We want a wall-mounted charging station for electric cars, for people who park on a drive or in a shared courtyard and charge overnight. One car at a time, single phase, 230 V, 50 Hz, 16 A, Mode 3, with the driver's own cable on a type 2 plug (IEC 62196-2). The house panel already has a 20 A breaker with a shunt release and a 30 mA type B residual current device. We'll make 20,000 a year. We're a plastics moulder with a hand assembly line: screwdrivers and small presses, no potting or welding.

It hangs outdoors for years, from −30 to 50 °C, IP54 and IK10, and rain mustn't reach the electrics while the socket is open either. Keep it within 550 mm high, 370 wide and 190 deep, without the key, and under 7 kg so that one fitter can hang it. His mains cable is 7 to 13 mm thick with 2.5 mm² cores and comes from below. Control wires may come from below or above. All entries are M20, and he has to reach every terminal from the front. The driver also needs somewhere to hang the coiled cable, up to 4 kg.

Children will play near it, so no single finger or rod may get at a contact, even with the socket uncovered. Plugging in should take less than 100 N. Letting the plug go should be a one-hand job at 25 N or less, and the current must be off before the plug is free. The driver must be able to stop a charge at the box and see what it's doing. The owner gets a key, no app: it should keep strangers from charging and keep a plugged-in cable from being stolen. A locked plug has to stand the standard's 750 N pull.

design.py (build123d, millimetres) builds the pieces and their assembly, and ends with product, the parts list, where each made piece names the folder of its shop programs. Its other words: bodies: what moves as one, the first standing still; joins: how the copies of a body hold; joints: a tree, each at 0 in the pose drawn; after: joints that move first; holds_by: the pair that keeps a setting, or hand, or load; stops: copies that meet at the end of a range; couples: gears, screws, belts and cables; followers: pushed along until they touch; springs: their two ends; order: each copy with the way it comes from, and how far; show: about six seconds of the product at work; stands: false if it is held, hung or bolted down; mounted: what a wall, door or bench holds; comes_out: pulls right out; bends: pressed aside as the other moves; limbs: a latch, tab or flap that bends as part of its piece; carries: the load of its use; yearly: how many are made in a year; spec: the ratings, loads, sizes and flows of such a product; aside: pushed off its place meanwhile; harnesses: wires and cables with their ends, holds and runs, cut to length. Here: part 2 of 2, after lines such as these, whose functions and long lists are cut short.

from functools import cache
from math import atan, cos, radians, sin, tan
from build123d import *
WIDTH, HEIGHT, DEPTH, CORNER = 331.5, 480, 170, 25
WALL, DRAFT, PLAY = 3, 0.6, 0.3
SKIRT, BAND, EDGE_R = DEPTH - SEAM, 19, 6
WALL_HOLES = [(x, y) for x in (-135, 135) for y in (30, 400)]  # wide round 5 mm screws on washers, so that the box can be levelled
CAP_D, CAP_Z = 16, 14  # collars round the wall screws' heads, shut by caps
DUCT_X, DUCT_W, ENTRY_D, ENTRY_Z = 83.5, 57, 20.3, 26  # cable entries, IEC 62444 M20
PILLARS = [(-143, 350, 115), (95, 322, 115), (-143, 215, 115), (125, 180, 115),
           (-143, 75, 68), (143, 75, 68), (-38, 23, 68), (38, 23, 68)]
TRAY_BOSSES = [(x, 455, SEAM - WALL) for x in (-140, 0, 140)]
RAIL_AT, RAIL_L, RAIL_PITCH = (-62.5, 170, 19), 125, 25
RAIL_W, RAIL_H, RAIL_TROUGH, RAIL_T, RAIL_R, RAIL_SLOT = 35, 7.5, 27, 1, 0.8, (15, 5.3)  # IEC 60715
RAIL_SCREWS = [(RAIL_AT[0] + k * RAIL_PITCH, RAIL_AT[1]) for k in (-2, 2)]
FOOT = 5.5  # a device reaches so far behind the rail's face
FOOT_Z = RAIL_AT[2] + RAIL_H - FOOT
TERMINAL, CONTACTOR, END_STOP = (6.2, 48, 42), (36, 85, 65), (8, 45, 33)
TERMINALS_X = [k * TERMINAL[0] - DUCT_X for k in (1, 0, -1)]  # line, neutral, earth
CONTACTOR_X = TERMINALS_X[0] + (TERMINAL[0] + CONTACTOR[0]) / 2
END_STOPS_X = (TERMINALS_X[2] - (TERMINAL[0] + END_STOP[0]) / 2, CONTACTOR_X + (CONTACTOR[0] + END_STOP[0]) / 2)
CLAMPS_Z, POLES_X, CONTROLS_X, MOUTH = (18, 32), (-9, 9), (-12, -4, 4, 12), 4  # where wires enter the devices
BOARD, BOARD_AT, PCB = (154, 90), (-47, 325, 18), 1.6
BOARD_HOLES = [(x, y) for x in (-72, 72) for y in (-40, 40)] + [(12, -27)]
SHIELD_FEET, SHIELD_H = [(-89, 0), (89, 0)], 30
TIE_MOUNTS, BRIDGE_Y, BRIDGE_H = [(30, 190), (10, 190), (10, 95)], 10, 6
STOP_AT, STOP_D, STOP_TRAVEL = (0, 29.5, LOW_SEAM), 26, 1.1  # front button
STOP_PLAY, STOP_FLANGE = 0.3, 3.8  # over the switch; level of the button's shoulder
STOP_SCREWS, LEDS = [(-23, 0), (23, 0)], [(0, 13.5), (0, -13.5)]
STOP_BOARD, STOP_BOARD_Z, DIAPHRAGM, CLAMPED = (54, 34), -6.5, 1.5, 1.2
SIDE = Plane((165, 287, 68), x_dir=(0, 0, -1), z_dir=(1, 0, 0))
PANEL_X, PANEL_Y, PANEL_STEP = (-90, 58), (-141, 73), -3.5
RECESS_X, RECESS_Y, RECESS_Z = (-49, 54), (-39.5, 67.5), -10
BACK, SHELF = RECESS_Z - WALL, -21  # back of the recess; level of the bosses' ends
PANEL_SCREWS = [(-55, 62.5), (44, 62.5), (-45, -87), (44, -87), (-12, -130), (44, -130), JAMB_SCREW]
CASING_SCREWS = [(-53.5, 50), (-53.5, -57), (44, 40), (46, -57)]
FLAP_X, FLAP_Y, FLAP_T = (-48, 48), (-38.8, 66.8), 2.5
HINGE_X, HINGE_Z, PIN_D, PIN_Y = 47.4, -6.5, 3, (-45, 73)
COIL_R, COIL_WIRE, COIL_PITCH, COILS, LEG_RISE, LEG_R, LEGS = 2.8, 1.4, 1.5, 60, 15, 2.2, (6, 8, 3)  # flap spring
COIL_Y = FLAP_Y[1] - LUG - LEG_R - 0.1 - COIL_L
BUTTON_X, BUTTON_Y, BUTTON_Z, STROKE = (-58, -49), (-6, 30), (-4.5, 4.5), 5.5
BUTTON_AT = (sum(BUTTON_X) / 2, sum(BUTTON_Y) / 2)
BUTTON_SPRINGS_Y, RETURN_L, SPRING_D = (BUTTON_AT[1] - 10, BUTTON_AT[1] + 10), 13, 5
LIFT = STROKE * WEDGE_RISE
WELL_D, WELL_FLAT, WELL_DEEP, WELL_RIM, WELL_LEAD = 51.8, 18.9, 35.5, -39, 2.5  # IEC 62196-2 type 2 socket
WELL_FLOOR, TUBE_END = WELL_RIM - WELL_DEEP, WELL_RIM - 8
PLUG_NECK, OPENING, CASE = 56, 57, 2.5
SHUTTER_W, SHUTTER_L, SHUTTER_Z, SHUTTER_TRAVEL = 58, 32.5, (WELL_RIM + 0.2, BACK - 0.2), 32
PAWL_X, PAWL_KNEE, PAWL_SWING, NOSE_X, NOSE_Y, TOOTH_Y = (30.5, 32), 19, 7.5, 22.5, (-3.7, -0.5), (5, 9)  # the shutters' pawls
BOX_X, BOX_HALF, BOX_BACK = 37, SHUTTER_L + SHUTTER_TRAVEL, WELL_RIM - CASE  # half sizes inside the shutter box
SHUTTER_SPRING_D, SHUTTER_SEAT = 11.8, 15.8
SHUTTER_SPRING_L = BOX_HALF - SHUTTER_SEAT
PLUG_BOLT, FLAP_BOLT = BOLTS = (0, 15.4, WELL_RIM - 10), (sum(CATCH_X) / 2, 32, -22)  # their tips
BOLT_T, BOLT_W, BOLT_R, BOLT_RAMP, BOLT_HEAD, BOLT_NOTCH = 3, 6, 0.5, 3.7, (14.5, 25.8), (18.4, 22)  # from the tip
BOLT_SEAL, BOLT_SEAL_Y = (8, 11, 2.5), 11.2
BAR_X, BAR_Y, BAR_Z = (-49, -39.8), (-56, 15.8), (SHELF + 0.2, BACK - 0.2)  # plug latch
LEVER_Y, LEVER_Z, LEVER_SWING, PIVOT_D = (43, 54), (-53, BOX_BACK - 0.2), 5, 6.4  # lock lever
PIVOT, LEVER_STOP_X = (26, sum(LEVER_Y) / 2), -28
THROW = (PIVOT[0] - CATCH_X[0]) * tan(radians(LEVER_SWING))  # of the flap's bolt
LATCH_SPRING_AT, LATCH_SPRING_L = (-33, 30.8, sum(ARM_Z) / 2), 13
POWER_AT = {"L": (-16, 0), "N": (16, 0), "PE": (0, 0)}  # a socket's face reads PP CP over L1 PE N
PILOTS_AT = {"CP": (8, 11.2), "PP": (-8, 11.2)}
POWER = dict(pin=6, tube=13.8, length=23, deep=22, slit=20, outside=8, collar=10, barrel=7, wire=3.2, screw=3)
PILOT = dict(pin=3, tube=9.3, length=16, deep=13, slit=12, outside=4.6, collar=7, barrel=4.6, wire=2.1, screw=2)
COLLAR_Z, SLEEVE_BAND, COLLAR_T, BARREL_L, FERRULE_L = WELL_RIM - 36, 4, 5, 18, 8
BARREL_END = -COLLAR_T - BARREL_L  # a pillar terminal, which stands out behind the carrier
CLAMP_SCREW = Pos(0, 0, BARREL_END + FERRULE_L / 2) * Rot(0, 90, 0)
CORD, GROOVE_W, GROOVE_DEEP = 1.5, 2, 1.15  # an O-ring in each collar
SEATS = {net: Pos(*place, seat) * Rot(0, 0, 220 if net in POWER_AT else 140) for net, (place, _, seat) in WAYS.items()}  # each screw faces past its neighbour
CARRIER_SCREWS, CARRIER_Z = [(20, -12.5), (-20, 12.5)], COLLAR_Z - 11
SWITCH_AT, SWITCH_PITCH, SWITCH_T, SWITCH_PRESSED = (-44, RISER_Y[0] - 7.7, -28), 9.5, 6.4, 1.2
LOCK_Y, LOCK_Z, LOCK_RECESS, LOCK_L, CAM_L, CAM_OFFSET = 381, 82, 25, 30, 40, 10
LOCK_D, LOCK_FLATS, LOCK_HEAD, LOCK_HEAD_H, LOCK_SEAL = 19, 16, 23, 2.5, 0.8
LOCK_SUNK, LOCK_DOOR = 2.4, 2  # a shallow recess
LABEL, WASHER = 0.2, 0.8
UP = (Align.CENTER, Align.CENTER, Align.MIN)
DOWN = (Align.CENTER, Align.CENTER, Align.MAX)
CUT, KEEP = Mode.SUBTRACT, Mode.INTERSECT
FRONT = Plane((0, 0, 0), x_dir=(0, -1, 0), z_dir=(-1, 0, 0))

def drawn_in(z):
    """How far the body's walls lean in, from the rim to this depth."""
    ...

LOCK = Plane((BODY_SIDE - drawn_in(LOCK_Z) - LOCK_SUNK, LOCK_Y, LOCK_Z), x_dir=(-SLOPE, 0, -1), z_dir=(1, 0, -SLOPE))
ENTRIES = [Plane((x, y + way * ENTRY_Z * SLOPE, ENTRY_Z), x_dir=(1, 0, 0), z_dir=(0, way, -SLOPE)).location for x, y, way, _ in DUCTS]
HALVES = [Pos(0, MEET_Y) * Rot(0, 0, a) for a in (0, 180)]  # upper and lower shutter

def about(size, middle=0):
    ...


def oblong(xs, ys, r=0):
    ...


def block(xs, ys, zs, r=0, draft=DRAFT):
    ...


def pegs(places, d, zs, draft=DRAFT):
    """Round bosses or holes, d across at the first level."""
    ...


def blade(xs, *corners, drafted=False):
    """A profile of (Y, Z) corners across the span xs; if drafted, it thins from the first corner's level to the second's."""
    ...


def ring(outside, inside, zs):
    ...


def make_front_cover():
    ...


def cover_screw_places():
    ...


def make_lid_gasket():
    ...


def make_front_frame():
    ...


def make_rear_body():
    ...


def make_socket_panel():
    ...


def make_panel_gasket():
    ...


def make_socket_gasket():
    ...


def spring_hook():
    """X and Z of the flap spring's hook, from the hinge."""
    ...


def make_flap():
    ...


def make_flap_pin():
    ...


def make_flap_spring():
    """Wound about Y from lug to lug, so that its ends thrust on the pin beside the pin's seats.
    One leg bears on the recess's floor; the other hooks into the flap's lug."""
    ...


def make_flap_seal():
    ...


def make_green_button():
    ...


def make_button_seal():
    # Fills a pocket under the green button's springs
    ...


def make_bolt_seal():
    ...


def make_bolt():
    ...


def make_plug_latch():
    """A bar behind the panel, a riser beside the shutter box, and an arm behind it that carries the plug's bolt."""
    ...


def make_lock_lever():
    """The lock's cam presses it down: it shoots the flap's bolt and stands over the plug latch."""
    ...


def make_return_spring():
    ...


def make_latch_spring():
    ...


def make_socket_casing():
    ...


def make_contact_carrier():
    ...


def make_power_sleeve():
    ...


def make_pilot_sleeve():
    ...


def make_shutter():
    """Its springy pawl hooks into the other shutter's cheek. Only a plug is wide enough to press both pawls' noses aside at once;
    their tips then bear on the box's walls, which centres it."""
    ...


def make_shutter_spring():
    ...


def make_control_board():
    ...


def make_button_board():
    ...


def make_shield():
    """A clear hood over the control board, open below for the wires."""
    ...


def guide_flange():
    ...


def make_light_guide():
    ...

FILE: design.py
def make_front_button():
    foot = DIAPHRAGM + STOP_TRAVEL
    with BuildPart() as button:
        add(pegs([(0, 0)], STOP_D - 3.9, (foot, SKIRT + PLAY)))
        fillet(button.edges().group_by(Axis.Z)[-1], 0.6)
        add(pegs([(0, 0)], STOP_D - 2.3, (foot, STOP_FLANGE)))
        add(pegs([(0, 0)], STOP_D - 7.5, (foot, SKIRT - 2)), mode=CUT)
        for xs, ys in ((about(7), about(1.6)), (about(1.6), about(7))):  # the stem stands on the diaphragm
            add(block(xs, ys, (SKIRT - 2, CLAMPED)))
        add(pegs([(0, 0)], 3, (STOP_BOARD_Z + 5 + STOP_PLAY, SKIRT - 2), -DRAFT))
    return button.part


def make_button_diaphragm():
    """Grips the button's stem, and seals round the lamps' and screws' holes."""
    with BuildPart() as diaphragm:
        with BuildSketch():
            add(guide_flange())
            Circle(1.2, mode=CUT)
            with Locations(*STOP_SCREWS):
                Circle(3.5, mode=CUT)
        extrude(amount=DIAPHRAGM)
    return diaphragm.part


def make_lock_seal():
    return ring(LOCK_HEAD + 1.5, LOCK_D, (0, 1))


def make_warning_label():
    return block((-35, 38), (-12.5, 42), (0, LABEL), 1.5, 0)


def make_steps_label():
    with BuildPart() as label:
        with BuildSketch() as outline:
            Polygon((-45, -48), (-45, -80), (-22, -134), (51, -134), (51, -48), align=None)
            fillet(outline.vertices(), 2)
        extrude(amount=LABEL)
    return label.part


def make_lock_label():
    with BuildPart() as label:
        with BuildSketch():
            Circle(22.5)
            Circle(LOCK_RECESS / 2 + 0.5, mode=CUT)
            add(oblong((-30, 6), (-4.5, 30)), mode=KEEP)
        extrude(amount=LABEL)
    return label.part


# ---- Bought parts

def tapping_screw(d, length, sunk=False):
    head = [(d / 2, -d / 2), (d, 0), (0, 0)] if sunk else [(d / 2, 0), (0.95 * d, 0), (0.95 * d, 0.48 * d), (0.62 * d, 0.83 * d), (0, 0.83 * d)]
    with BuildPart() as screw:
        with BuildSketch(Plane.XZ):
            Polygon((0, -length), (0.1 * d, -length), (d / 2, 0.8 * d - length), *head, align=None)
        revolve(axis=Axis.Z)
        with Locations((0, 0, head[-1][1])):
            Box(d, 0.2 * d, 0.4 * d, align=DOWN, mode=CUT)
            Box(0.2 * d, d, 0.4 * d, align=DOWN, mode=CUT)
    return screw.part


def make_body_screw():
    return tapping_screw(4.2, 13)


def make_rail_screw():
    return tapping_screw(4.2, 9.5)


def make_panel_screw():
    return tapping_screw(3.5, 13)


def make_board_screw():
    return tapping_screw(2.9, 9.5)


def make_socket_screw():
    return tapping_screw(2.9, 9.5)


def make_sealing_washer():
    return ring(9, 4.3, (0, WASHER))


def make_lever_washer():
    return ring(9, 3.2, (0, WASHER))


def make_power_o_ring():
    return Torus((POWER["collar"] - 1) / 2, CORD / 2)


def make_pilot_o_ring():
    return Torus((PILOT["collar"] - 1) / 2, CORD / 2)


def set_screw(d):
    with BuildPart() as screw:
        Cylinder(d / 2, d + 1, align=DOWN)
        chamfer(screw.edges().sort_by(Axis.Z)[0], 0.12 * d)
        with BuildSketch():
            RegularPolygon(d / 4, 6, major_radius=False)
        extrude(amount=-d / 2, mode=CUT)
    return screw.part


def make_power_screw():
    return set_screw(POWER["screw"])


def make_pilot_screw():
    return set_screw(PILOT["screw"])


def make_guide_screw():
    return tapping_screw(2.9, 16)


def make_switch_screw():
    return tapping_screw(2.2, 13)


def make_cover_screw():
    return tapping_screw(3.5, 13, sunk=True)


def make_rail():
    half, trough = RAIL_W / 2, RAIL_TROUGH / 2
    with BuildPart() as rail:
        with BuildSketch(Plane.YZ) as hat:
            Polygon((0, 0), (trough, 0), (trough, RAIL_H - RAIL_T), (half, RAIL_H - RAIL_T), (half, RAIL_H), (trough - RAIL_T, RAIL_H), (trough - RAIL_T, RAIL_T), (0, RAIL_T), align=None)
            for corner, r in (((trough, 0), RAIL_R + RAIL_T), ((trough - RAIL_T, RAIL_T), RAIL_R), ((trough, RAIL_H - RAIL_T), RAIL_R), ((trough - RAIL_T, RAIL_H), RAIL_R + RAIL_T)):
                fillet(hat.vertices().sort_by_distance(corner)[0], r)
            mirror(about=Plane.YZ)
        extrude(amount=RAIL_L / 2, both=True)
        with BuildSketch():
            with GridLocations(RAIL_PITCH, 0, RAIL_L // RAIL_PITCH, 1):
                SlotOverall(*RAIL_SLOT)
        extrude(amount=RAIL_T, mode=CUT)
    return rail.part


def rail_device(size, nose, mouths):
    """Its foot takes an IEC 60715 rail. A mouth is (X, end, Z, size)."""
    wide, high, deep = size
    with BuildPart() as device:
        Box(wide, high, deep - nose, align=UP)
        Box(wide, min(45, high - 14), deep, align=UP)
        Box(wide, RAIL_W - 3, FOOT, align=UP, mode=CUT)
        with Locations((0, 0, FOOT)):
            Box(wide, RAIL_W + 0.2, RAIL_T + 0.2, align=DOWN, mode=CUT)
        for x, end, z, mouth in mouths:
            with Locations((x, end * high / 2, z)):
                Box(mouth, 2 * MOUTH, mouth, mode=CUT)
            with Locations((x, end * (high / 2 - z / 2.4), deep - nose)):  # way to the clamp's screw
                Cylinder(2, 8, mode=CUT)
    return device.part


def make_contactor():
    return rail_device(CONTACTOR, 16, [(x, end, CLAMPS_Z[0], 7) for x in POLES_X for end in (-1, 1)] + [(x, 1, CLAMPS_Z[1], 4) for x in CONTROLS_X])


def make_terminal():
    return rail_device(TERMINAL, 3, [(0, -1, CLAMPS_Z[0], 5), (0, 1, CLAMPS_Z[0], 5), (0, 1, CLAMPS_Z[1], 5)])


def make_end_stop():
    return rail_device(END_STOP, 8, [])


def ribbed_plug(bore):
    with BuildPart() as cap:
        Cylinder(bore / 2 + 2, 2, align=UP)
        add(ring(bore - 0.4, bore - 3.6, (-6, 0)))
        add([ring(bore + 0.8, bore - 1, about(1.5, z)) for z in (-2, -4.5)])
    return cap.part


def make_sealing_cap():
    return ribbed_plug(CAP_D)


def make_entry_plug():
    return ribbed_plug(ENTRY_D)


def make_tie_mount():
    with BuildPart() as mount:
        add(block(about(9), (-4.5, BRIDGE_Y), (0, 2), 1, 0))
        with Locations((0, BRIDGE_Y)):
            Box(9, 10, BRIDGE_H, align=UP)
        add(block(about(9), about(5, BRIDGE_Y), (2, BRIDGE_H - 1.5), draft=0), mode=CUT)
        Cylinder(1.6, 4, mode=CUT)
    return mount.part


def hex_nut(flats, bore, zs):
    with BuildPart() as nut:
        with BuildSketch(Plane.XY.offset(zs[0])):
            RegularPolygon(flats / 2, 6, major_radius=False)
            Circle(bore / 2, mode=CUT)
        extrude(amount=zs[1] - zs[0])
    return nut.part


def make_gland():
    # Body, rubber seals and dome nut as one, tightened on the cable
    with BuildPart() as gland:
        add([ring(20, 13.8, (-14, 0)), ring(25, 13.8, (0, 1)), hex_nut(25, 13.8, (1, 6.5)), hex_nut(25, 13.8, (7.5, 17)), ring(22, 10, (6.5, 27))])
        fillet(gland.edges().group_by(Axis.Z)[-1].sort_by(SortBy.LENGTH)[-1], 4)
    return gland.part


def make_gland_nut():
    return hex_nut(26, 20, (-WALL, -WALL - 6))


def make_lock_barrel():
    with BuildPart() as barrel:
        Cylinder(LOCK_D / 2, LOCK_L, align=DOWN)
        Box(LOCK_FLATS, LOCK_HEAD, 2 * LOCK_L, mode=KEEP)
        Cylinder(LOCK_HEAD / 2, LOCK_HEAD_H, align=UP)
        chamfer(barrel.edges().group_by(Axis.Z)[-1], 1)
        Cylinder(6.55, 3 * LOCK_L, mode=CUT)
    return barrel.part


def make_lock_plug():
    with BuildPart() as plug:
        with Locations((0, 0, LOCK_HEAD_H)):
            Cylinder(6.5, LOCK_HEAD_H + LOCK_L + 0.2, align=DOWN)
            Box(7, 7, LOCK_HEAD_H + LOCK_L + 2.1, align=DOWN)  # square for the cam
            Box(2.3, 7.8, 16.1, align=DOWN, mode=CUT)
        add(pegs([(0, 0)], 4, (-LOCK_L - 3, -LOCK_L + 8), 0), mode=CUT)
    return plug.part


def make_lock_cam():
    near, far = -LOCK_L - 0.2, -LOCK_L - 0.2 - CAM_OFFSET
    with BuildPart() as cam:
        with BuildSketch(Plane.XY.offset(near)):
            add(oblong(about(16), (-CAM_L, 8), 7))
            Rectangle(7, 7, mode=CUT)
        extrude(amount=-CAM_OFFSET - 2)
        add(blade(about(16), (8, near), (-13, near), (-23, far), (-CAM_L, far), (-CAM_L, far - 2), (-22.2, far - 2), (-12.2, near - 2), (8, near - 2)), mode=KEEP)
    return cam.part


def make_cam_screw():
    with BuildPart() as screw:
        Cylinder(2, 8, align=DOWN)
        Cylinder(5, 2.5, align=UP)
        with Locations((0, 0, 2.5)):
            Box(10, 1, 2, mode=CUT)
    return screw.part


def make_lock_nut():
    return hex_nut(22, LOCK_D, (0, -3))


def make_key():
    return block(about(2), about(7.5), (LOCK_HEAD_H - 16, 14), draft=0)


def make_key_grip():
    with BuildPart() as grip:
        with BuildSketch(Plane.YZ):
            add(oblong(about(23), (LOCK_HEAD_H + 0.1, 28), 11))
        extrude(amount=3.5, both=True)
        fillet(grip.faces().filter_by(Axis.X).edges(), 2.5)
        add(make_key(), mode=CUT)
    return grip.part


def make_switch():
    with BuildPart() as case:
        add(block(about(19.8), (-2.9, 7.3), (0, SWITCH_T), 0.4, 0))
        add([block(about(0.5, x), (-9.3, 0), about(3.2, SWITCH_T / 2), draft=0) for x in (-8, 0.8, 8)])
        add(pegs([(x, 0) for x in about(SWITCH_PITCH)], 2.35, (0, SWITCH_T), 0), mode=CUT)
        with Locations(Location((-2.5, 7.3, SWITCH_T / 2), (90, 0, 0))):
            Cylinder(1.05, 2.2, align=UP, mode=CUT)
    return case.part


def make_switch_plunger():
    with BuildPart() as plunger:
        with Locations(Location((-2.5, 8.9 - SWITCH_PRESSED, SWITCH_T / 2), (90, 0, 0))):
            Cylinder(1, 2.5, align=UP)
    return plunger.part


def make_tact_switch():
    with BuildPart() as case:
        Box(6, 6, 3.5, align=UP)
        with GridLocations(0, 4.5, 1, 2):
            Box(9, 0.7, 0.3, align=UP)
        add(pegs([(0, 0)], 3.7, (1.4, 3.5), 0), mode=CUT)
    return case.part


def make_tact_plunger():
    return pegs([(0, 0)], 3.5, (2.7, 5), 0)[0]


# ---- Assembly

HOUSE = FRONT.location
SOCKET, KEY = HOUSE * SIDE.location, HOUSE * LOCK.location * Pos(0, 0, LOCK_SEAL)
STOP, CONTROL = HOUSE * Pos(STOP_AT), HOUSE * Pos(BOARD_AT)
OVER, ALONG_Y = Rot(0, 180, 0), Rot(-90, 0, 0)
GLAND = HOUSE * ENTRIES[0] * Pos(0, 0, -WALL) * OVER  # its dome nut is inside, where the fitter's spanner reaches it from the front
LID_SEATS = [HOUSE * Pos(x, y, z + WALL) for x, y, z in PILLARS + TRAY_BOSSES]
PANEL_SEATS = [SOCKET * Pos(x, y, SHELF - CASE - drawn_in(SIDE.origin.Z - x)) * OVER for x, y in PANEL_SCREWS]
SWITCH = SOCKET * Pos(SWITCH_AT) * OVER
SLEEVES = {net: SOCKET * seat for net, seat in SEATS.items()}
ON_RAIL = HOUSE * Pos(0, RAIL_AT[1], FOOT_Z)
LATCH_SPRING, LEVER_SEAT = SOCKET * Pos(LATCH_SPRING_AT) * ALONG_Y, SOCKET * Pos(*PIVOT, LEVER_Z[0] - 0.1) * OVER
BUTTON_SPRINGS = [SOCKET * Pos(BUTTON_AT[0], y, RECESS_Z) for y in BUTTON_SPRINGS_Y]
SHUTTERS = [SOCKET * half for half in HALVES]
SHUTTER_SPRINGS = [place * Pos(0, SHUTTER_SEAT, WELL_RIM + SHUTTER_SPRING_D / 2 + 0.1) * ALONG_Y for place in SHUTTERS]

if __name__ == "__main__":
    terminal, board_screw, socket_screw = make_terminal(), make_board_screw(), make_socket_screw()
    assembly = Compound(children=[
        HOUSE * make_rear_body(),  # Rear body-1
        HOUSE * make_front_frame(),  # Front frame-1
        HOUSE * make_front_cover(),  # Front cover-1
        HOUSE * make_lid_gasket(),  # Lid gasket-1
        *[place * make_sealing_washer() for place in LID_SEATS + PANEL_SEATS],  # Sealing washer
        *[place * Pos(0, 0, WASHER) * make_body_screw() for place in LID_SEATS],  # Body screw
        *[HOUSE * place * make_cover_screw() for place in cover_screw_places()],  # Cover screw
        *[HOUSE * Pos(x, y, CAP_Z) * make_sealing_cap() for x, y in WALL_HOLES],  # Sealing cap
        SOCKET * make_socket_panel(),  # Socket panel-1
        SOCKET * Pos(0, 0, SHELF) * make_panel_gasket(),  # Panel gasket-1
        *[place * Pos(0, 0, WASHER) * make_panel_screw() for place in PANEL_SEATS],  # Panel screw
        *[SOCKET * Pos(x, y, SHELF - CASE) * OVER * socket_screw for x, y in CASING_SCREWS],  # Socket screw
        *[SOCKET * Pos(x, y, CARRIER_Z - CASE) * OVER * socket_screw for x, y in CARRIER_SCREWS],  # Socket screw
        SOCKET * make_flap(),  # Flap-1
        SOCKET * Pos(HINGE_X, PIN_Y[0], HINGE_Z) * ALONG_Y * make_flap_pin(),  # Flap pin-1
        SOCKET * Pos(HINGE_X, COIL_Y, HINGE_Z) * make_flap_spring(),  # Flap spring-1
        SOCKET * Pos(0, 0, RECESS_Z) * make_flap_seal(),  # Flap seal-1
        SOCKET * make_green_button(),  # Green button-1
        SOCKET * Pos(0, 0, RECESS_Z - DIAPHRAGM / 2) * make_button_seal(),  # Button seal-1
        SOCKET * make_plug_latch(),  # Plug latch-1
        *[place * make_return_spring() for place in BUTTON_SPRINGS],  # Return spring
        LATCH_SPRING * make_latch_spring(),  # Latch spring-1
        SOCKET * make_lock_lever(),  # Lock lever-1
        LEVER_SEAT * make_lever_washer(),  # Lever washer-1
        LEVER_SEAT * Pos(0, 0, WASHER) * socket_screw,  # Socket screw-7
        *[SOCKET * Pos(tip) * make_bolt() for tip in BOLTS],  # Bolt
        *[SOCKET * Pos(tip) * Pos(0, BOLT_SEAL_Y) * ALONG_Y * make_bolt_seal() for tip in BOLTS],  # Bolt seal
        SOCKET * make_socket_casing(),  # Socket casing-1
        SOCKET * Pos(0, 0, BACK - 2) * make_socket_gasket(),  # Socket gasket-1
        SOCKET * make_contact_carrier(),  # Contact carrier-1
        *[SLEEVES[net] * make_power_sleeve() for net in POWER_AT],  # Power sleeve
        *[SLEEVES[net] * make_pilot_sleeve() for net in PILOTS_AT],  # Pilot sleeve
        *[SLEEVES[net] * Pos(0, 0, -COLLAR_T / 2) * make_power_o_ring() for net in POWER_AT],  # Power O-ring
        *[SLEEVES[net] * Pos(0, 0, -COLLAR_T / 2) * make_pilot_o_ring() for net in PILOTS_AT],  # Pilot O-ring
        *[SLEEVES[net] * CLAMP_SCREW * Pos(0, 0, 4.8) * make_power_screw() for net in POWER_AT],  # Power screw
        *[SLEEVES[net] * CLAMP_SCREW * Pos(0, 0, 3.3) * make_pilot_screw() for net in PILOTS_AT],  # Pilot screw
        *[place * make_shutter() for place in SHUTTERS],  # Shutter
        *[place * make_shutter_spring() for place in SHUTTER_SPRINGS],  # Shutter spring
        SWITCH * make_switch(),  # Switch-1
        SWITCH * make_switch_plunger(),  # Switch plunger-1
        *[SWITCH * Pos(x, 0, SWITCH_T) * make_switch_screw() for x in about(SWITCH_PITCH)],  # Switch screw
        KEY * Pos(0, 0, -LOCK_SEAL) * make_lock_seal(),  # Lock seal-1
        KEY * make_lock_barrel(),  # Lock barrel-1
        KEY * make_lock_plug(),  # Lock plug-1
        KEY * Pos(0, 0, -LOCK_SEAL - LOCK_DOOR) * make_lock_nut(),  # Lock nut-1
        KEY * make_lock_cam(),  # Lock cam-1
        KEY * Pos(0, 0, -LOCK_L - 2.2) * OVER * make_cam_screw(),  # Cam screw-1
        KEY * make_key(),  # Key-1
        KEY * make_key_grip(),  # Key grip-1
        GLAND * make_gland(),  # Gland-1
        GLAND * make_gland_nut(),  # Gland nut-1
        *[HOUSE * place * make_entry_plug() for place in ENTRIES[1:]],  # Entry plug
        HOUSE * Pos(RAIL_AT) * make_rail(),  # Rail-1
        *[HOUSE * Pos(x, y, RAIL_AT[2] + RAIL_T) * make_rail_screw() for x, y in RAIL_SCREWS],  # Rail screw
        ON_RAIL * Pos(CONTACTOR_X, 0) * make_contactor(),  # Contactor-1
        ON_RAIL * Pos(TERMINALS_X[0], 0) * terminal,  # Line terminal-1
        ON_RAIL * Pos(TERMINALS_X[1], 0) * terminal,  # Neutral terminal-1
        ON_RAIL * Pos(TERMINALS_X[2], 0) * terminal,  # Earth terminal-1
        *[ON_RAIL * Pos(x, 0) * make_end_stop() for x in END_STOPS_X],  # End stop
        CONTROL * make_control_board(),  # Control board-1
        CONTROL * make_shield(),  # Shield-1
        *[CONTROL * Pos(x, y, PCB) * board_screw for x, y in BOARD_HOLES],  # Board screw
        *[CONTROL * Pos(x, y, 2) * board_screw for x, y in SHIELD_FEET],  # Board screw
        *[HOUSE * Pos(x, y, BOARD_AT[2] + 2) * board_screw for x, y in TIE_MOUNTS],  # Board screw
        *[HOUSE * Pos(x, y, BOARD_AT[2]) * make_tie_mount() for x, y in TIE_MOUNTS],  # Tie mount
        STOP * make_front_button(),  # Front button-1
        STOP * make_light_guide(),  # Light guide-1
        STOP * make_button_diaphragm(),  # Button diaphragm-1
        STOP * Pos(0, 0, STOP_BOARD_Z - PCB) * make_button_board(),  # Button board-1
        STOP * Pos(0, 0, STOP_BOARD_Z) * make_tact_switch(),  # Tact switch-1
        STOP * Pos(0, 0, STOP_BOARD_Z) * make_tact_plunger(),  # Tact plunger-1
        *[STOP * Pos(x, y, STOP_BOARD_Z - PCB) * OVER * make_guide_screw() for x, y in STOP_SCREWS],  # Guide screw
        SOCKET * make_warning_label(),  # Warning label-1
        SOCKET * Pos(0, 0, PANEL_STEP) * make_steps_label(),  # Steps label-1
        KEY * Pos(0, 0, LOCK_SUNK - LOCK_SEAL) * make_lock_label(),  # Lock label-1
    ])


def at(frame, x=0, y=0, z=0):
    return [round(v, 3) for v in (frame * Pos(x, y, z)).position]


def copies(name, first, last):
    return [f"{name}-{k}" for k in range(first, last + 1)]


def put(names, way, travel):
    return {"put": [names] if isinstance(names, str) else names, "from": way, "travel": travel}


def slide(name, place, axis, travel, **more):
    return {"name": name, "type": "slide", "on": "housing", "moves": name, "at": place, "axis": axis, "range": [0, travel], **more}


def thread(male, d, pitch, zs):
    return [{"male": male, "d": d, "pitch": pitch, "from": [0, 0, zs[0]], "to": [0, 0, zs[1]]}]


AHEAD, REAR, OUT, IN, ABOVE, BELOW = [-1, 0, 0], [1, 0, 0], [0, -1, 0], [0, 1, 0], [0, 0, 1], [0, 0, -1]
KEY_OUT, GLAND_IN = list(Plane(KEY).z_dir), list(Plane(GLAND).z_dir)
KEY_IN, GLAND_OUT = [-v for v in KEY_OUT], [-v for v in GLAND_IN]


# ---- Wiring

def clamp(device, xs, side, level):
    """One or more clamps of a device on the rail, at its upper (1) or lower (-1) side."""
    y = side * ((CONTACTOR if device == "Contactor-1" else TERMINAL)[1] / 2 - MOUTH)
    end = {"on": device, "by": "ferrule", "at": at(ON_RAIL, sum(xs) / len(xs), y, CLAMPS_Z[level]), "out": [0, 0, side]}
    return {**end, "pins": {str(k): at(ON_RAIL, x, y, CLAMPS_Z[level]) for k, x in enumerate(xs, 1)}}


def terminal_clamp(net, side, level):
    k = list(COLOURS).index(net)
    return clamp(("Line", "Neutral", "Earth")[k] + " terminal-1", [TERMINALS_X[k]], side, level)


def contactor_clamp(xs, side, level=0):
    return clamp("Contactor-1", [CONTACTOR_X + x for x in xs], side, level)


def barrel(copy, net):
    return {"on": copy, "by": "ferrule", "at": at(SLEEVES[net], z=BARREL_END), "out": IN}


def plug(ref):
    return {"board": "Control board-1", "ref": ref}


def tie(mount, bundle):
    x, y = TIE_MOUNTS[mount - 1]
    return {"tie": f"Tie mount-{mount}", "at": at(HOUSE, x, y + BRIDGE_Y, BOARD_AT[2] + BRIDGE_H + bundle / 2), "along": ABOVE}


def via(*points):
    return [at(HOUSE, *point) for point in points]


def link(net, stop, length, *points):
    return {"name": f"{net} link", "after": "Board screw-7", "ends": {"a": terminal_clamp(net, 1, 1), "b": stop},
            "runs": [["a", length, *via(*points), "b"]], "wires": [[net, "a.1", "b.1", f"2.5 mm2 {COLOURS[net]}", 0 if net == "PE" else 16]]}


COLOURS = {"L": "brown", "N": "blue", "PE": "green-yellow"}
HARNESSES = [
    {"name": "Supply", "after": "Board screw-7",  # a stub of the fitter's cable from a 20 A breaker with a shunt release and a 30 mA type B residual current device
     "ends": {"grid": {"by": "open", "at": at(GLAND, z=-37), "out": GLAND_IN}, "jacket": {"by": "strip", "at": at(GLAND, z=42), "along": GLAND_IN},
              **{net: terminal_clamp(net, -1, 0) for net in COLOURS}},
     "holds": {"gland": {"by": "Gland-1", "at": at(GLAND, z=17), "along": GLAND_IN}},
     "runs": [["grid", 54, "gland", 25, "jacket"], ["jacket", 69, "L"], ["jacket", 69, "N"], ["jacket", 85, *via((-108, 112, 36)), "PE"]],
     "cables": [{"kind": "3x2.5 cable", "d": 10, "from": "grid", "to": "jacket", "cores": [[net, net, net, colour, 0 if net == "PE" else 16] for net, colour in COLOURS.items()]}],
     "wires": [[net, f"jacket.{net}", f"{net}.1", f"2.5 mm2 {colour}", 0 if net == "PE" else 16] for net, colour in COLOURS.items()]},
    {"name": "Board supply", "after": "Board screw-5", "ends": {"board": plug("J1"), **{net: terminal_clamp(net, 1, 0) for net in COLOURS}},
     "runs": [["board", 88, net] for net in COLOURS],
     "wires": [[net, f"{net}.1", f"board.{pin}", f"2.5 mm2 {COLOURS[net]}", 0.2] for pin, net in enumerate(("N", "L", "PE"), 1)]},
    link("L", contactor_clamp(POLES_X[:1], 1), 72, (-77, 220, 55), (-71, 232, 48)),
    link("N", contactor_clamp(POLES_X[1:], 1), 110, (-84, 225, 53), (-66, 246, 46)),
    link("PE", barrel("Power sleeve-3", "PE"), 222, (-88, 230, 62), (-50, 270, 70), (20, 287, 68)),
    {"name": "Socket power", "after": "Board screw-7",
     "ends": {"contactor": contactor_clamp(POLES_X, -1), "L": barrel("Power sleeve-1", "L"), "N": barrel("Power sleeve-2", "N")},
     "holds": {"tie": tie(1, 7.4), "fork": {"at": at(HOUSE, 24, 255, 64), "along": ABOVE}},
     "runs": [["contactor", 190, *via((-40, 96, 42), (0, 110, 44), (26, 160, 32)), "tie", 73, "fork"], ["fork", 59, "L"], ["fork", 57, "N"]],
     "wires": [[net, f"contactor.{pin}", f"{net}.1", f"2.5 mm2 {COLOURS[net]}", 16] for pin, net in enumerate("LN", 1)]},
    {"name": "Pilots", "after": "Board screw-5", "ends": {"board": plug("J5"), "CP": barrel("Pilot sleeve-1", "CP"), "PP": barrel("Pilot sleeve-2", "PP")},
     "holds": {"fork": {"at": at(HOUSE, 28, 302, 68), "along": OUT}},
     "runs": [["board", 112, *via((-2, 255, 38), (-2, 275, 58), (8, 298, 64)), "fork"], ["fork", 33, "CP"], ["fork", 35, "PP"]],
     "wires": [["PP", "board.1", "PP.1", "0.5 mm2 red", 0.01], ["CP", "board.2", "CP.1", "0.5 mm2 white", 0.02]]},
    {"name": "Coil", "after": "Board screw-7", "ends": {"board": plug("J2"), "coil": contactor_clamp(CONTROLS_X, 1, 1)},
     "runs": [["board", 85, *via((-52, 258, 42), (-55, 240, 58)), "coil"]],
     "wires": [[net, f"board.{pin}", f"coil.{pin}", f"AWG22 {colour}", 0.2]
               for pin, (net, colour) in enumerate((("COIL_HIGH", "red"), ("COIL_LOW", "violet"), ("MIRROR", "white"), ("PE", "black")), 1)]},
    {"name": "Latch switch", "after": "Board screw-5",
     "ends": {"board": plug("J6"), "switch": {"on": "Switch-1", "by": "lead", "at": at(SWITCH, -3.6, -9.3, SWITCH_T / 2), "out": BELOW, "row": REAR, "pitch": 8.8}},
     "runs": [["board", 215, *via((30, 258, 22), (85, 235, 50), (120, 215, 98)), "switch"]],
     "wires": [["COIL_HIGH", "board.1", "switch.1", "AWG22 orange", 0.2], ["+12V", "board.2", "switch.2", "AWG22 red", 0.2]]},
    {"name": "Front button", "after": "Board screw-5", "ends": {"board": plug("J4"), "lid": {"board": "Button board-1", "ref": "J1"}},
     "holds": {"upper": tie(2, 4), "lower": tie(3, 4)},
     "runs": [["board", 90, "upper", 98, "lower", 170, *via((30, 65, 18), (20, 42, 22), (0, 38, 40)), "lid"]],
     "wires": [[net, f"board.{pin}", f"lid.{pin}", f"AWG24 {colour}", 0.05]
               for pin, (net, colour) in enumerate((("+5V", "red"), ("PE", "black"), ("BUTTON", "white"), ("GREEN", "grey"), ("RED", "orange")), 1)]},
]

CONTACTS = [(kind, k, net) for kind, ways in (("Power", POWER_AT), ("Pilot", PILOTS_AT)) for k, net in enumerate(ways, 1)]
PAWLS, SLIDING = {"upper pawl": PAWL_SWING, "lower pawl": PAWL_SWING}, ("upper shutter", "lower shutter")
GREY, WHITE, GREEN = "#2e3134 plastic", "#f1f1ee plastic", "#009a6c plastic"
CAM_LOCK = "cam lock 19 x 30, cam 40, offset 10, 2 keys with green grips, keyed different"
MICROSWITCH = "sealed microswitch 20 x 10 x 6.4, IP67, 1 A 30 V DC, 1 N, with two leads"
TACT = "long-stroke push switch 6 x 6 x 5, surface mount, 1.6 N, closes at 0.4 of its 1.3 mm"
CABLE_GLAND = "long-thread cable gland M20 x 1.5 with sealing ring and locknut, cable 7 to 13 mm, IP68"
# Silicone grease lies on the green button's wedge and legs, the bolts and the latch's guides
MADE = {
    "Rear body": ("PC-ABS V0", GREY), "Front frame": ("PC-ABS V0", GREY), "Front cover": ("ASA", WHITE),
    "Socket panel": ("PC-ABS V0", GREY), "Flap": ("PC-ABS V0", "#2c2b34 plastic"), "Green button": ("PC-ABS", GREEN),
    "Lid gasket": ("foam", "black foam"), "Panel gasket": ("foam", "black foam"), "Socket gasket": ("foam", "black foam"), "Flap seal": ("foam", "black foam"),
    "Flap pin": ("stainless steel 304", "stainless steel"), "Flap spring": ("stainless spring steel 301", "stainless steel"),
    "Return spring": ("stainless spring steel 301", "stainless steel"), "Shutter spring": ("stainless spring steel 301", "stainless steel"),
    "Plug latch": ("acetal (POM)", "white plastic"), "Shutter": ("acetal (POM)", "grey plastic"), "Bolt": ("stainless steel 304", "stainless steel"),
    "Lock lever": ("PA6-GF30 V0", "black plastic"), "Latch spring": ("stainless spring steel 301", "stainless steel"), "Bolt seal": ("silicone", "black rubber"),
    "Socket casing": ("PA6-GF30 V0", "black plastic"), "Contact carrier": ("PA6-GF30 V0", "black plastic"),
    "Power sleeve": ("phosphor bronze", "silver"), "Pilot sleeve": ("phosphor bronze", "silver"),
    "Control board": ("FR4", "green"), "Button board": ("FR4", "green"), "Shield": ("PC V0", "clear"), "Light guide": ("PC", "clear"),
    "Front button": ("ASA", WHITE), "Button diaphragm": ("silicone", "clear"), "Button seal": ("silicone", "black rubber"), "Lock seal": ("rubber EPDM", "black rubber"),
    "Warning label": ("polyester film", WHITE), "Lock label": ("polyester film", WHITE), "Steps label": ("polyester film", "#2f3b3e plastic"),
}

product = {
    "name": "Wall-mounted AC charging station, 3.7 kW",
    "yearly": 20000,
    "pieces": {
        **{name: {"folder": name.lower().replace(" ", "_"), "material": material, "finish": finish} for name, (material, finish) in MADE.items()},
        "Body screw": {"bought": "TAPPING 4.2x13"}, "Rail screw": {"bought": "TAPPING 4.2x9.5"}, "Panel screw": {"bought": "TAPPING 3.5x13"},
        "Sealing washer": {"bought": "NYLON M4"}, "Socket screw": {"bought": "TAPPING 2.9x9.5"},
        "Board screw": {"bought": "TAPPING 2.9x9.5"}, "Guide screw": {"bought": "TAPPING 2.9x16"}, "Switch screw": {"bought": "TAPPING 2.2x13"},
        "Cover screw": {"bought": "countersunk tapping screw ISO 7050 3.5 x 13, A2", "material": "stainless steel 304", "finish": "stainless steel", "grams": 0.8, "threads": thread(True, 3.5, -1.3, (-2, -13))},
        "Switch": {"bought": MICROSWITCH, "material": "pbt", "finish": "black plastic", "grams": 1.6},
        "Switch plunger": {"bought": MICROSWITCH, "material": "pbt", "finish": "red plastic", "grams": 0.02},
        "Tact switch": {"bought": TACT, "material": "pa6", "finish": "black plastic", "grams": 0.25},
        "Tact plunger": {"bought": TACT, "material": "pom", "finish": "grey plastic", "grams": 0.03},
        "Lock barrel": {"bought": CAM_LOCK, "material": "zinc die-cast", "finish": "chrome", "grams": 29, "threads": thread(True, LOCK_D, 1, (0, -LOCK_L))},
        "Lock plug": {"bought": CAM_LOCK, "material": "zinc die-cast", "finish": "chrome", "grams": 23, "threads": thread(False, 4, 0.7, (-LOCK_L - 2.1, -LOCK_L + 8))},
        "Lock nut": {"bought": CAM_LOCK, "material": "zinc steel", "finish": "zinc steel", "grams": 3.2, "threads": thread(False, LOCK_D, 1, (0, -3))},
        "Lock cam": {"bought": CAM_LOCK, "material": "zinc steel", "finish": "zinc steel", "grams": 10},
        "Cam screw": {"bought": CAM_LOCK, "material": "zinc steel", "finish": "zinc steel", "grams": 2, "threads": thread(True, 4, 0.7, (0, -8))},
        "Key": {"bought": CAM_LOCK, "material": "brass, nickel-plated", "finish": "nickel", "grams": 3},
        "Key grip": {"bought": CAM_LOCK, "material": "pa6", "finish": GREEN, "grams": 3.5},
        "Gland": {"bought": CABLE_GLAND, "material": "pa6", "finish": "black plastic", "grams": 13, "threads": thread(True, 20, 1.5, (0, -14))},
        "Gland nut": {"bought": CABLE_GLAND, "material": "pa6", "finish": "black plastic", "grams": 2, "threads": thread(False, 20, 1.5, (-WALL, -WALL - 6))},
        "Contactor": {"bought": "modular contactor 2-pole 25 A 230 V, mirror contact, coil 12 V DC 2.4 W", "material": "PA6-GF30 V0", "finish": "light grey plastic", "grams": 230},
        "Line terminal": {"bought": "rail terminal 4 mm2 32 A, three clamps, grey", "material": "PA6-GF30 V0", "finish": "light grey plastic", "grams": 12},
        "Neutral terminal": {"bought": "rail terminal 4 mm2 32 A, three clamps, blue", "material": "PA6-GF30 V0", "finish": "blue plastic", "grams": 12},
        "Earth terminal": {"bought": "rail earth terminal 4 mm2, three clamps, foot bonds the rail", "material": "PA6-GF30 V0", "finish": "#9cc02a plastic", "grams": 20},
        "Sealing cap": {"bought": "ribbed EPDM blanking plug for a 16 mm bore", "material": "rubber", "finish": "black rubber", "grams": 1.3},
        "Entry plug": {"bought": "ribbed EPDM membrane grommet for an M20 hole, IP67, shut until a cable pierces it", "material": "rubber", "finish": "black rubber", "grams": 2},
        "Power O-ring": {"bought": "ORING 7.5x1.5"}, "Pilot O-ring": {"bought": "ORING 4.5x1.5"}, "Power screw": {"bought": "ISO4026 M3x4"}, "Pilot screw": {"bought": "ISO4026 M2x3"},
        "Lever washer": {"bought": "large or penny washer ISO7093 M3, 9 x 0.8, zinc steel", "material": "zinc steel", "finish": "zinc steel", "grams": 0.35},
        "Rail": {"bought": "slotted top-hat rail IEC 60715 35 x 7.5, cut to 125", "material": "galvanised steel DX51D", "finish": "zinc steel", "grams": 41},
        "Tie mount": {"bought": "screw-fixed cable tie mount for ties to 4.8 mm", "material": "pa6", "finish": "white plastic", "grams": 0.6},
        "End stop": {"bought": "rail end clamp 8 mm", "material": "pa6", "finish": "grey plastic", "grams": 8},
    },
    "bodies": {
        "housing": ["Rear body-1"], "lock": ["Lock plug-1", "Lock cam-1", "Cam screw-1"], "key": ["Key-1", "Key grip-1"],
        "release": ["Green button-1"], "latch": ["Plug latch-1", "Bolt-1"], "switch": ["Switch plunger-1"], "flap": ["Flap-1", "Warning label-1"],
        "lever": ["Lock lever-1"], "flap bolt": ["Bolt-2"],
        "upper shutter": ["Shutter-1"], "lower shutter": ["Shutter-2"], "stop button": ["Front button-1"], "tact": ["Tact plunger-1"],
    },
    "joins": [
        ["Front cover-1", "Front frame-1", "snap"], ["Lid gasket-1", "Front frame-1", "glue"], ["Flap seal-1", "Socket panel-1", "glue"],
        ["Socket gasket-1", "Socket panel-1", "glue"], ["Panel gasket-1", "Rear body-1", "glue"], ["Green button-1", "Socket panel-1", "snap"],
        ["Warning label-1", "Flap-1", "glue"], ["Steps label-1", "Socket panel-1", "glue"], ["Lock label-1", "Rear body-1", "glue"],
        *[[cap, "Rear body-1", "press"] for cap in copies("Sealing cap", 1, 4) + copies("Entry plug", 1, 2)],
        ["End stop-1", "Rail-1", "clamp"], ["End stop-2", "Rail-1", "clamp"], ["Tact switch-1", "Button board-1", "solder"],
    ],

    "joints": [
        {"name": "key", "type": "hinge", "on": "housing", "moves": "lock", "at": at(KEY), "axis": KEY_OUT, "range": [0, 90], "holds_by": ["Lock plug-1", "Lock barrel-1"]},
        {"name": "key out", "type": "slide", "on": "lock", "moves": "key", "at": at(KEY), "axis": KEY_OUT, "range": [0, 16], "comes_out": True},
        slide("release", at(SOCKET, *BUTTON_AT), IN, STROKE, after={"key": 90}),
        slide("latch", at(SOCKET, sum(BAR_X) / 2, 0, sum(BAR_Z) / 2), ABOVE, LIFT, after={"key": 90}),
        {"name": "lever", "type": "hinge", "on": "housing", "moves": "lever", "at": at(LEVER_SEAT), "axis": IN, "range": [0, LEVER_SWING]},
        slide("flap bolt", at(SOCKET, *FLAP_BOLT), ABOVE, THROW),
        slide("switch", at(SWITCH, -2.5, 8, SWITCH_T / 2), ABOVE, SWITCH_PRESSED),
        {"name": "flap", "type": "hinge", "on": "housing", "moves": "flap", "at": at(SOCKET, HINGE_X, 0, HINGE_Z), "axis": ABOVE, "range": [0, 90], "after": {"key": 90}},
        slide("upper shutter", at(SOCKET, 0, 15, SHELF), ABOVE, SHUTTER_TRAVEL, after=PAWLS),
        slide("lower shutter", at(SOCKET, 0, -15, SHELF), BELOW, SHUTTER_TRAVEL, after=PAWLS),
        slide("stop button", at(STOP, z=SKIRT), REAR, STOP_TRAVEL),
        slide("tact", at(STOP, z=STOP_BOARD_Z + 5), REAR, STOP_TRAVEL - STOP_PLAY),
    ],
    "limbs": [{"name": name, "of": f"Shutter-{k}", "box": [[NOSE_X - 1, -SHUTTER_L, SHELF], [BOX_X, PAWL_KNEE, BACK]],
               "at": at(place, sum(PAWL_X) / 2, PAWL_KNEE, sum(BAR_Z) / 2), "axis": OUT, "range": [0, PAWL_SWING]} for k, (name, place) in enumerate(zip(PAWLS, SHUTTERS), 1)],
    "couples": [{"follows": "flap bolt", "drive": "lever", "ratio": THROW / LEVER_SWING, "between": ["Bolt-2", "Lock lever-1"]}],
    "followers": [
        {"joint": "latch", "between": ["Plug latch-1", "Green button-1"], "toward": -1},
        {"joint": "switch", "between": ["Switch plunger-1", "Plug latch-1"], "toward": 1},
        {"joint": "lever", "between": ["Lock lever-1", "Lock cam-1"], "toward": 1},
        {"joint": "tact", "between": ["Tact plunger-1", "Front button-1"], "toward": -1},
    ],
    "stops": [
        {"joint": "flap", "at": 90, "between": ["Flap-1", "Socket panel-1"]},
        *[{"joint": "release", "at": end, "between": ["Green button-1", "Socket panel-1"]} for end in (0, STROKE)],
        *[{"joint": joint, "at": end, "between": [f"Shutter-{k}", "Socket casing-1"]} for k, joint in enumerate(SLIDING, 1) for end in (0, SHUTTER_TRAVEL)],
        {"joint": "stop button", "at": 0, "between": ["Front button-1", "Light guide-1"]},
        {"joint": "stop button", "at": STOP_TRAVEL, "between": ["Front button-1", "Button diaphragm-1"]},
    ],
    "springs": [
        *[{"copy": f"Return spring-{k}", "from": ["housing", at(place)], "to": ["release", at(place, z=RETURN_L)]} for k, place in enumerate(BUTTON_SPRINGS, 1)],
        {"copy": "Latch spring-1", "from": ["latch", at(LATCH_SPRING)], "to": ["lever", at(LATCH_SPRING, z=LATCH_SPRING_L)]},
        *[{"copy": f"Shutter spring-{k}", "from": [SLIDING[k - 1], at(place)], "to": ["housing", at(place, z=SHUTTER_SPRING_L)]} for k, place in enumerate(SHUTTER_SPRINGS, 1)],
        {"copy": "Flap spring-1", "from": ["housing", at(SOCKET, HINGE_X + LEGS[0], COIL_Y, HINGE_Z - COIL_R)], "to": ["flap", at(SOCKET, HINGE_X + spring_hook()[0], FLAP_Y[1] - 1.1, HINGE_Z + spring_hook()[1])]},
    ],
    "bends": [["Button diaphragm-1", "Front button-1"]],
    "order": [
        {"put": ["Rear body-1"]},
        put("Lock seal-1", KEY_OUT, 20), put(["Lock barrel-1", "Lock plug-1"], KEY_OUT, 50), put("Lock nut-1", KEY_IN, 40), put("Lock cam-1", KEY_IN, 10), put("Cam screw-1", KEY_IN, 20),
        put("Gland-1", GLAND_IN, 20), put("Gland nut-1", GLAND_OUT, 50), put("Entry plug-1", BELOW, 50), put("Entry plug-2", ABOVE, 20), put("Panel gasket-1", OUT, 40),
        {"group": "panel", "steps": [
            {"put": ["Socket panel-1"]}, put(["Flap seal-1", "Button seal-1"], OUT, 20), put(copies("Return spring", 1, 2), OUT, 20), put("Green button-1", OUT, 30),
            put("Socket gasket-1", IN, 20),
            {"group": "socket", "steps": [
                {"put": ["Socket casing-1"]}, put(copies("Bolt seal", 1, 2), IN, 40), put(copies("Bolt", 1, 2), ABOVE, 50),
                *[step for kind, k, net in CONTACTS for step in (
                    {"group": f"{net} contact", "steps": [{"put": [f"{kind} sleeve-{k}"]}, put(f"{kind} O-ring-{k}", OUT, 30)]}, put(f"@{net} contact", IN, 40))],
                put("Contact carrier-1", IN, 20), put(copies("Socket screw", 5, 6), IN, 20),
                *[put(f"{kind} screw-{k}", list(Plane(SLEEVES[net]).x_dir), 8) for kind, k, net in CONTACTS],
                put("Plug latch-1", AHEAD, 70), put(["Switch-1", "Switch plunger-1"], IN, 60), put(copies("Switch screw", 1, 2), IN, 20),
                put(copies("Shutter spring", 1, 2), OUT, 30),
                {"group": "shutters", "steps": [{"put": ["Shutter-1"]}, {"put": ["Shutter-2"], "path": [[-1.8, 0, 0], [0, 0, -30]]}]}, put("@shutters", OUT, 30)]},
            put("@socket", IN, 40), put(copies("Socket screw", 1, 4), IN, 20),
            {"group": "flap", "steps": [{"put": ["Flap-1"]}, {"put": ["Flap spring-1"], "path": [[0, 0, -4], [0, 20, 0]]}]},
            {**put("@flap", OUT, 40), "aside": {"Bolt-2": [0, 0, 4]}}, put("Flap pin-1", ABOVE, 125),
            put("Latch spring-1", ABOVE, 40), put("Lock lever-1", IN, 40), put("Lever washer-1", IN, 20), put("Socket screw-7", IN, 20)]},
        put("@panel", OUT, 100), *[{"put": names, "path": [[0, 90, 0], [-150, 0, 0]]} for names in (copies("Sealing washer", 12, 18), copies("Panel screw", 1, 7))],
        {"group": "rail", "steps": [{"put": ["Rail-1"]}, *[put(name, OUT, RAIL_L) for name in ("End stop-1", "Earth terminal-1", "Neutral terminal-1", "Line terminal-1", "Contactor-1", "End stop-2")]]},
        put("@rail", AHEAD, 150), put(copies("Rail screw", 1, 2), AHEAD, 150),
        put(copies("Tie mount", 1, 3), AHEAD, 150), put(copies("Board screw", 8, 10), AHEAD, 150),
        put("Control board-1", AHEAD, 150), put(copies("Board screw", 1, 5), AHEAD, 150), put("Shield-1", AHEAD, 150), put(copies("Board screw", 6, 7), AHEAD, 150),
        {"group": "lid", "steps": [
            {"put": ["Front frame-1"]}, put("Lid gasket-1", REAR, 80), put("Button diaphragm-1", AHEAD, 20), put("Front button-1", AHEAD, 20), put("Light guide-1", AHEAD, 40),
            {"group": "button board", "steps": [{"put": ["Button board-1"]}, put(["Tact switch-1", "Tact plunger-1"], AHEAD, 10)]},
            put("@button board", REAR, 30), put(copies("Guide screw", 1, 2), REAR, 30)]},
        put(copies("Sealing cap", 1, 4), AHEAD, 150),  # the fitter takes them out to drive the wall screws
        put("@lid", AHEAD, 100), *[put(copies(name, 1, len(LID_SEATS)), AHEAD, 50) for name in ("Sealing washer", "Body screw")],
        put("Front cover-1", AHEAD, 100), put(copies("Cover screw", 1, 2), BELOW, 20),
        put(["Warning label-1", "Steps label-1", "Lock label-1"], OUT, 20), put(["Key-1", "Key grip-1"], KEY_OUT, 30),
    ],
    "harnesses": HARNESSES,
    "show": [
        {"move": {"key": 90}, "seconds": 0.8}, {"move": {"flap": 90}, "seconds": 1.2},
        {"move": PAWLS, "seconds": 0.3}, {"move": dict.fromkeys(SLIDING, SHUTTER_TRAVEL), "seconds": 1}, {"move": dict.fromkeys(PAWLS, 0), "seconds": 0.2},
        {"light": True, "seconds": 1.2}, {"move": {"stop button": STOP_TRAVEL}, "seconds": 0.3}, {"move": {"stop button": 0}, "seconds": 0.3},
        {"move": {"release": STROKE}, "seconds": 0.5}, {"move": {"release": 0}, "seconds": 0.3},
    ],
    "carries": [{"on": ["Rear body-1"], "newtons": 50}],  # the charging cable is coiled over the shoulder
    "stands": False,
    "mounted": ["Rear body-1"],
    "spec": {
        # 6 kA holds behind the house's breaker
        "volts": 230, "amps": 16, "hz": 50, "watts": 3700, "watts_lost": 8, "ka": 6, "ip": 54, "size": [DEPTH, None, HEIGHT],
        "work": [{"drive": "release", "by": "finger", "out": "latch", "travel": LIFT}],
        "loads": [{"on": "Socket casing-1", "newtons": 100, "way": IN, "at": at(SOCKET, 0, -22, WELL_FLOOR)},  # a plug is pushed home
                  {"on": "Bolt-1", "newtons": 750, "way": OUT, "at": at(SOCKET * Pos(PLUG_BOLT), 0, 1.5, -BOLT_W / 2)}],  # IEC 62196-1 pulls the locked plug
        "mates": [["Socket casing-1", "type 2 female", at(SOCKET, z=TUBE_END), OUT], ["Rail-1", "DIN rail"], ["Contactor-1", "DIN foot"], ["Earth terminal-1", "DIN foot"],
                  ["Rear body-1", "gland hole M20", at(GLAND), GLAND_IN], ["Gland-1", "gland M20"]],
    },
}
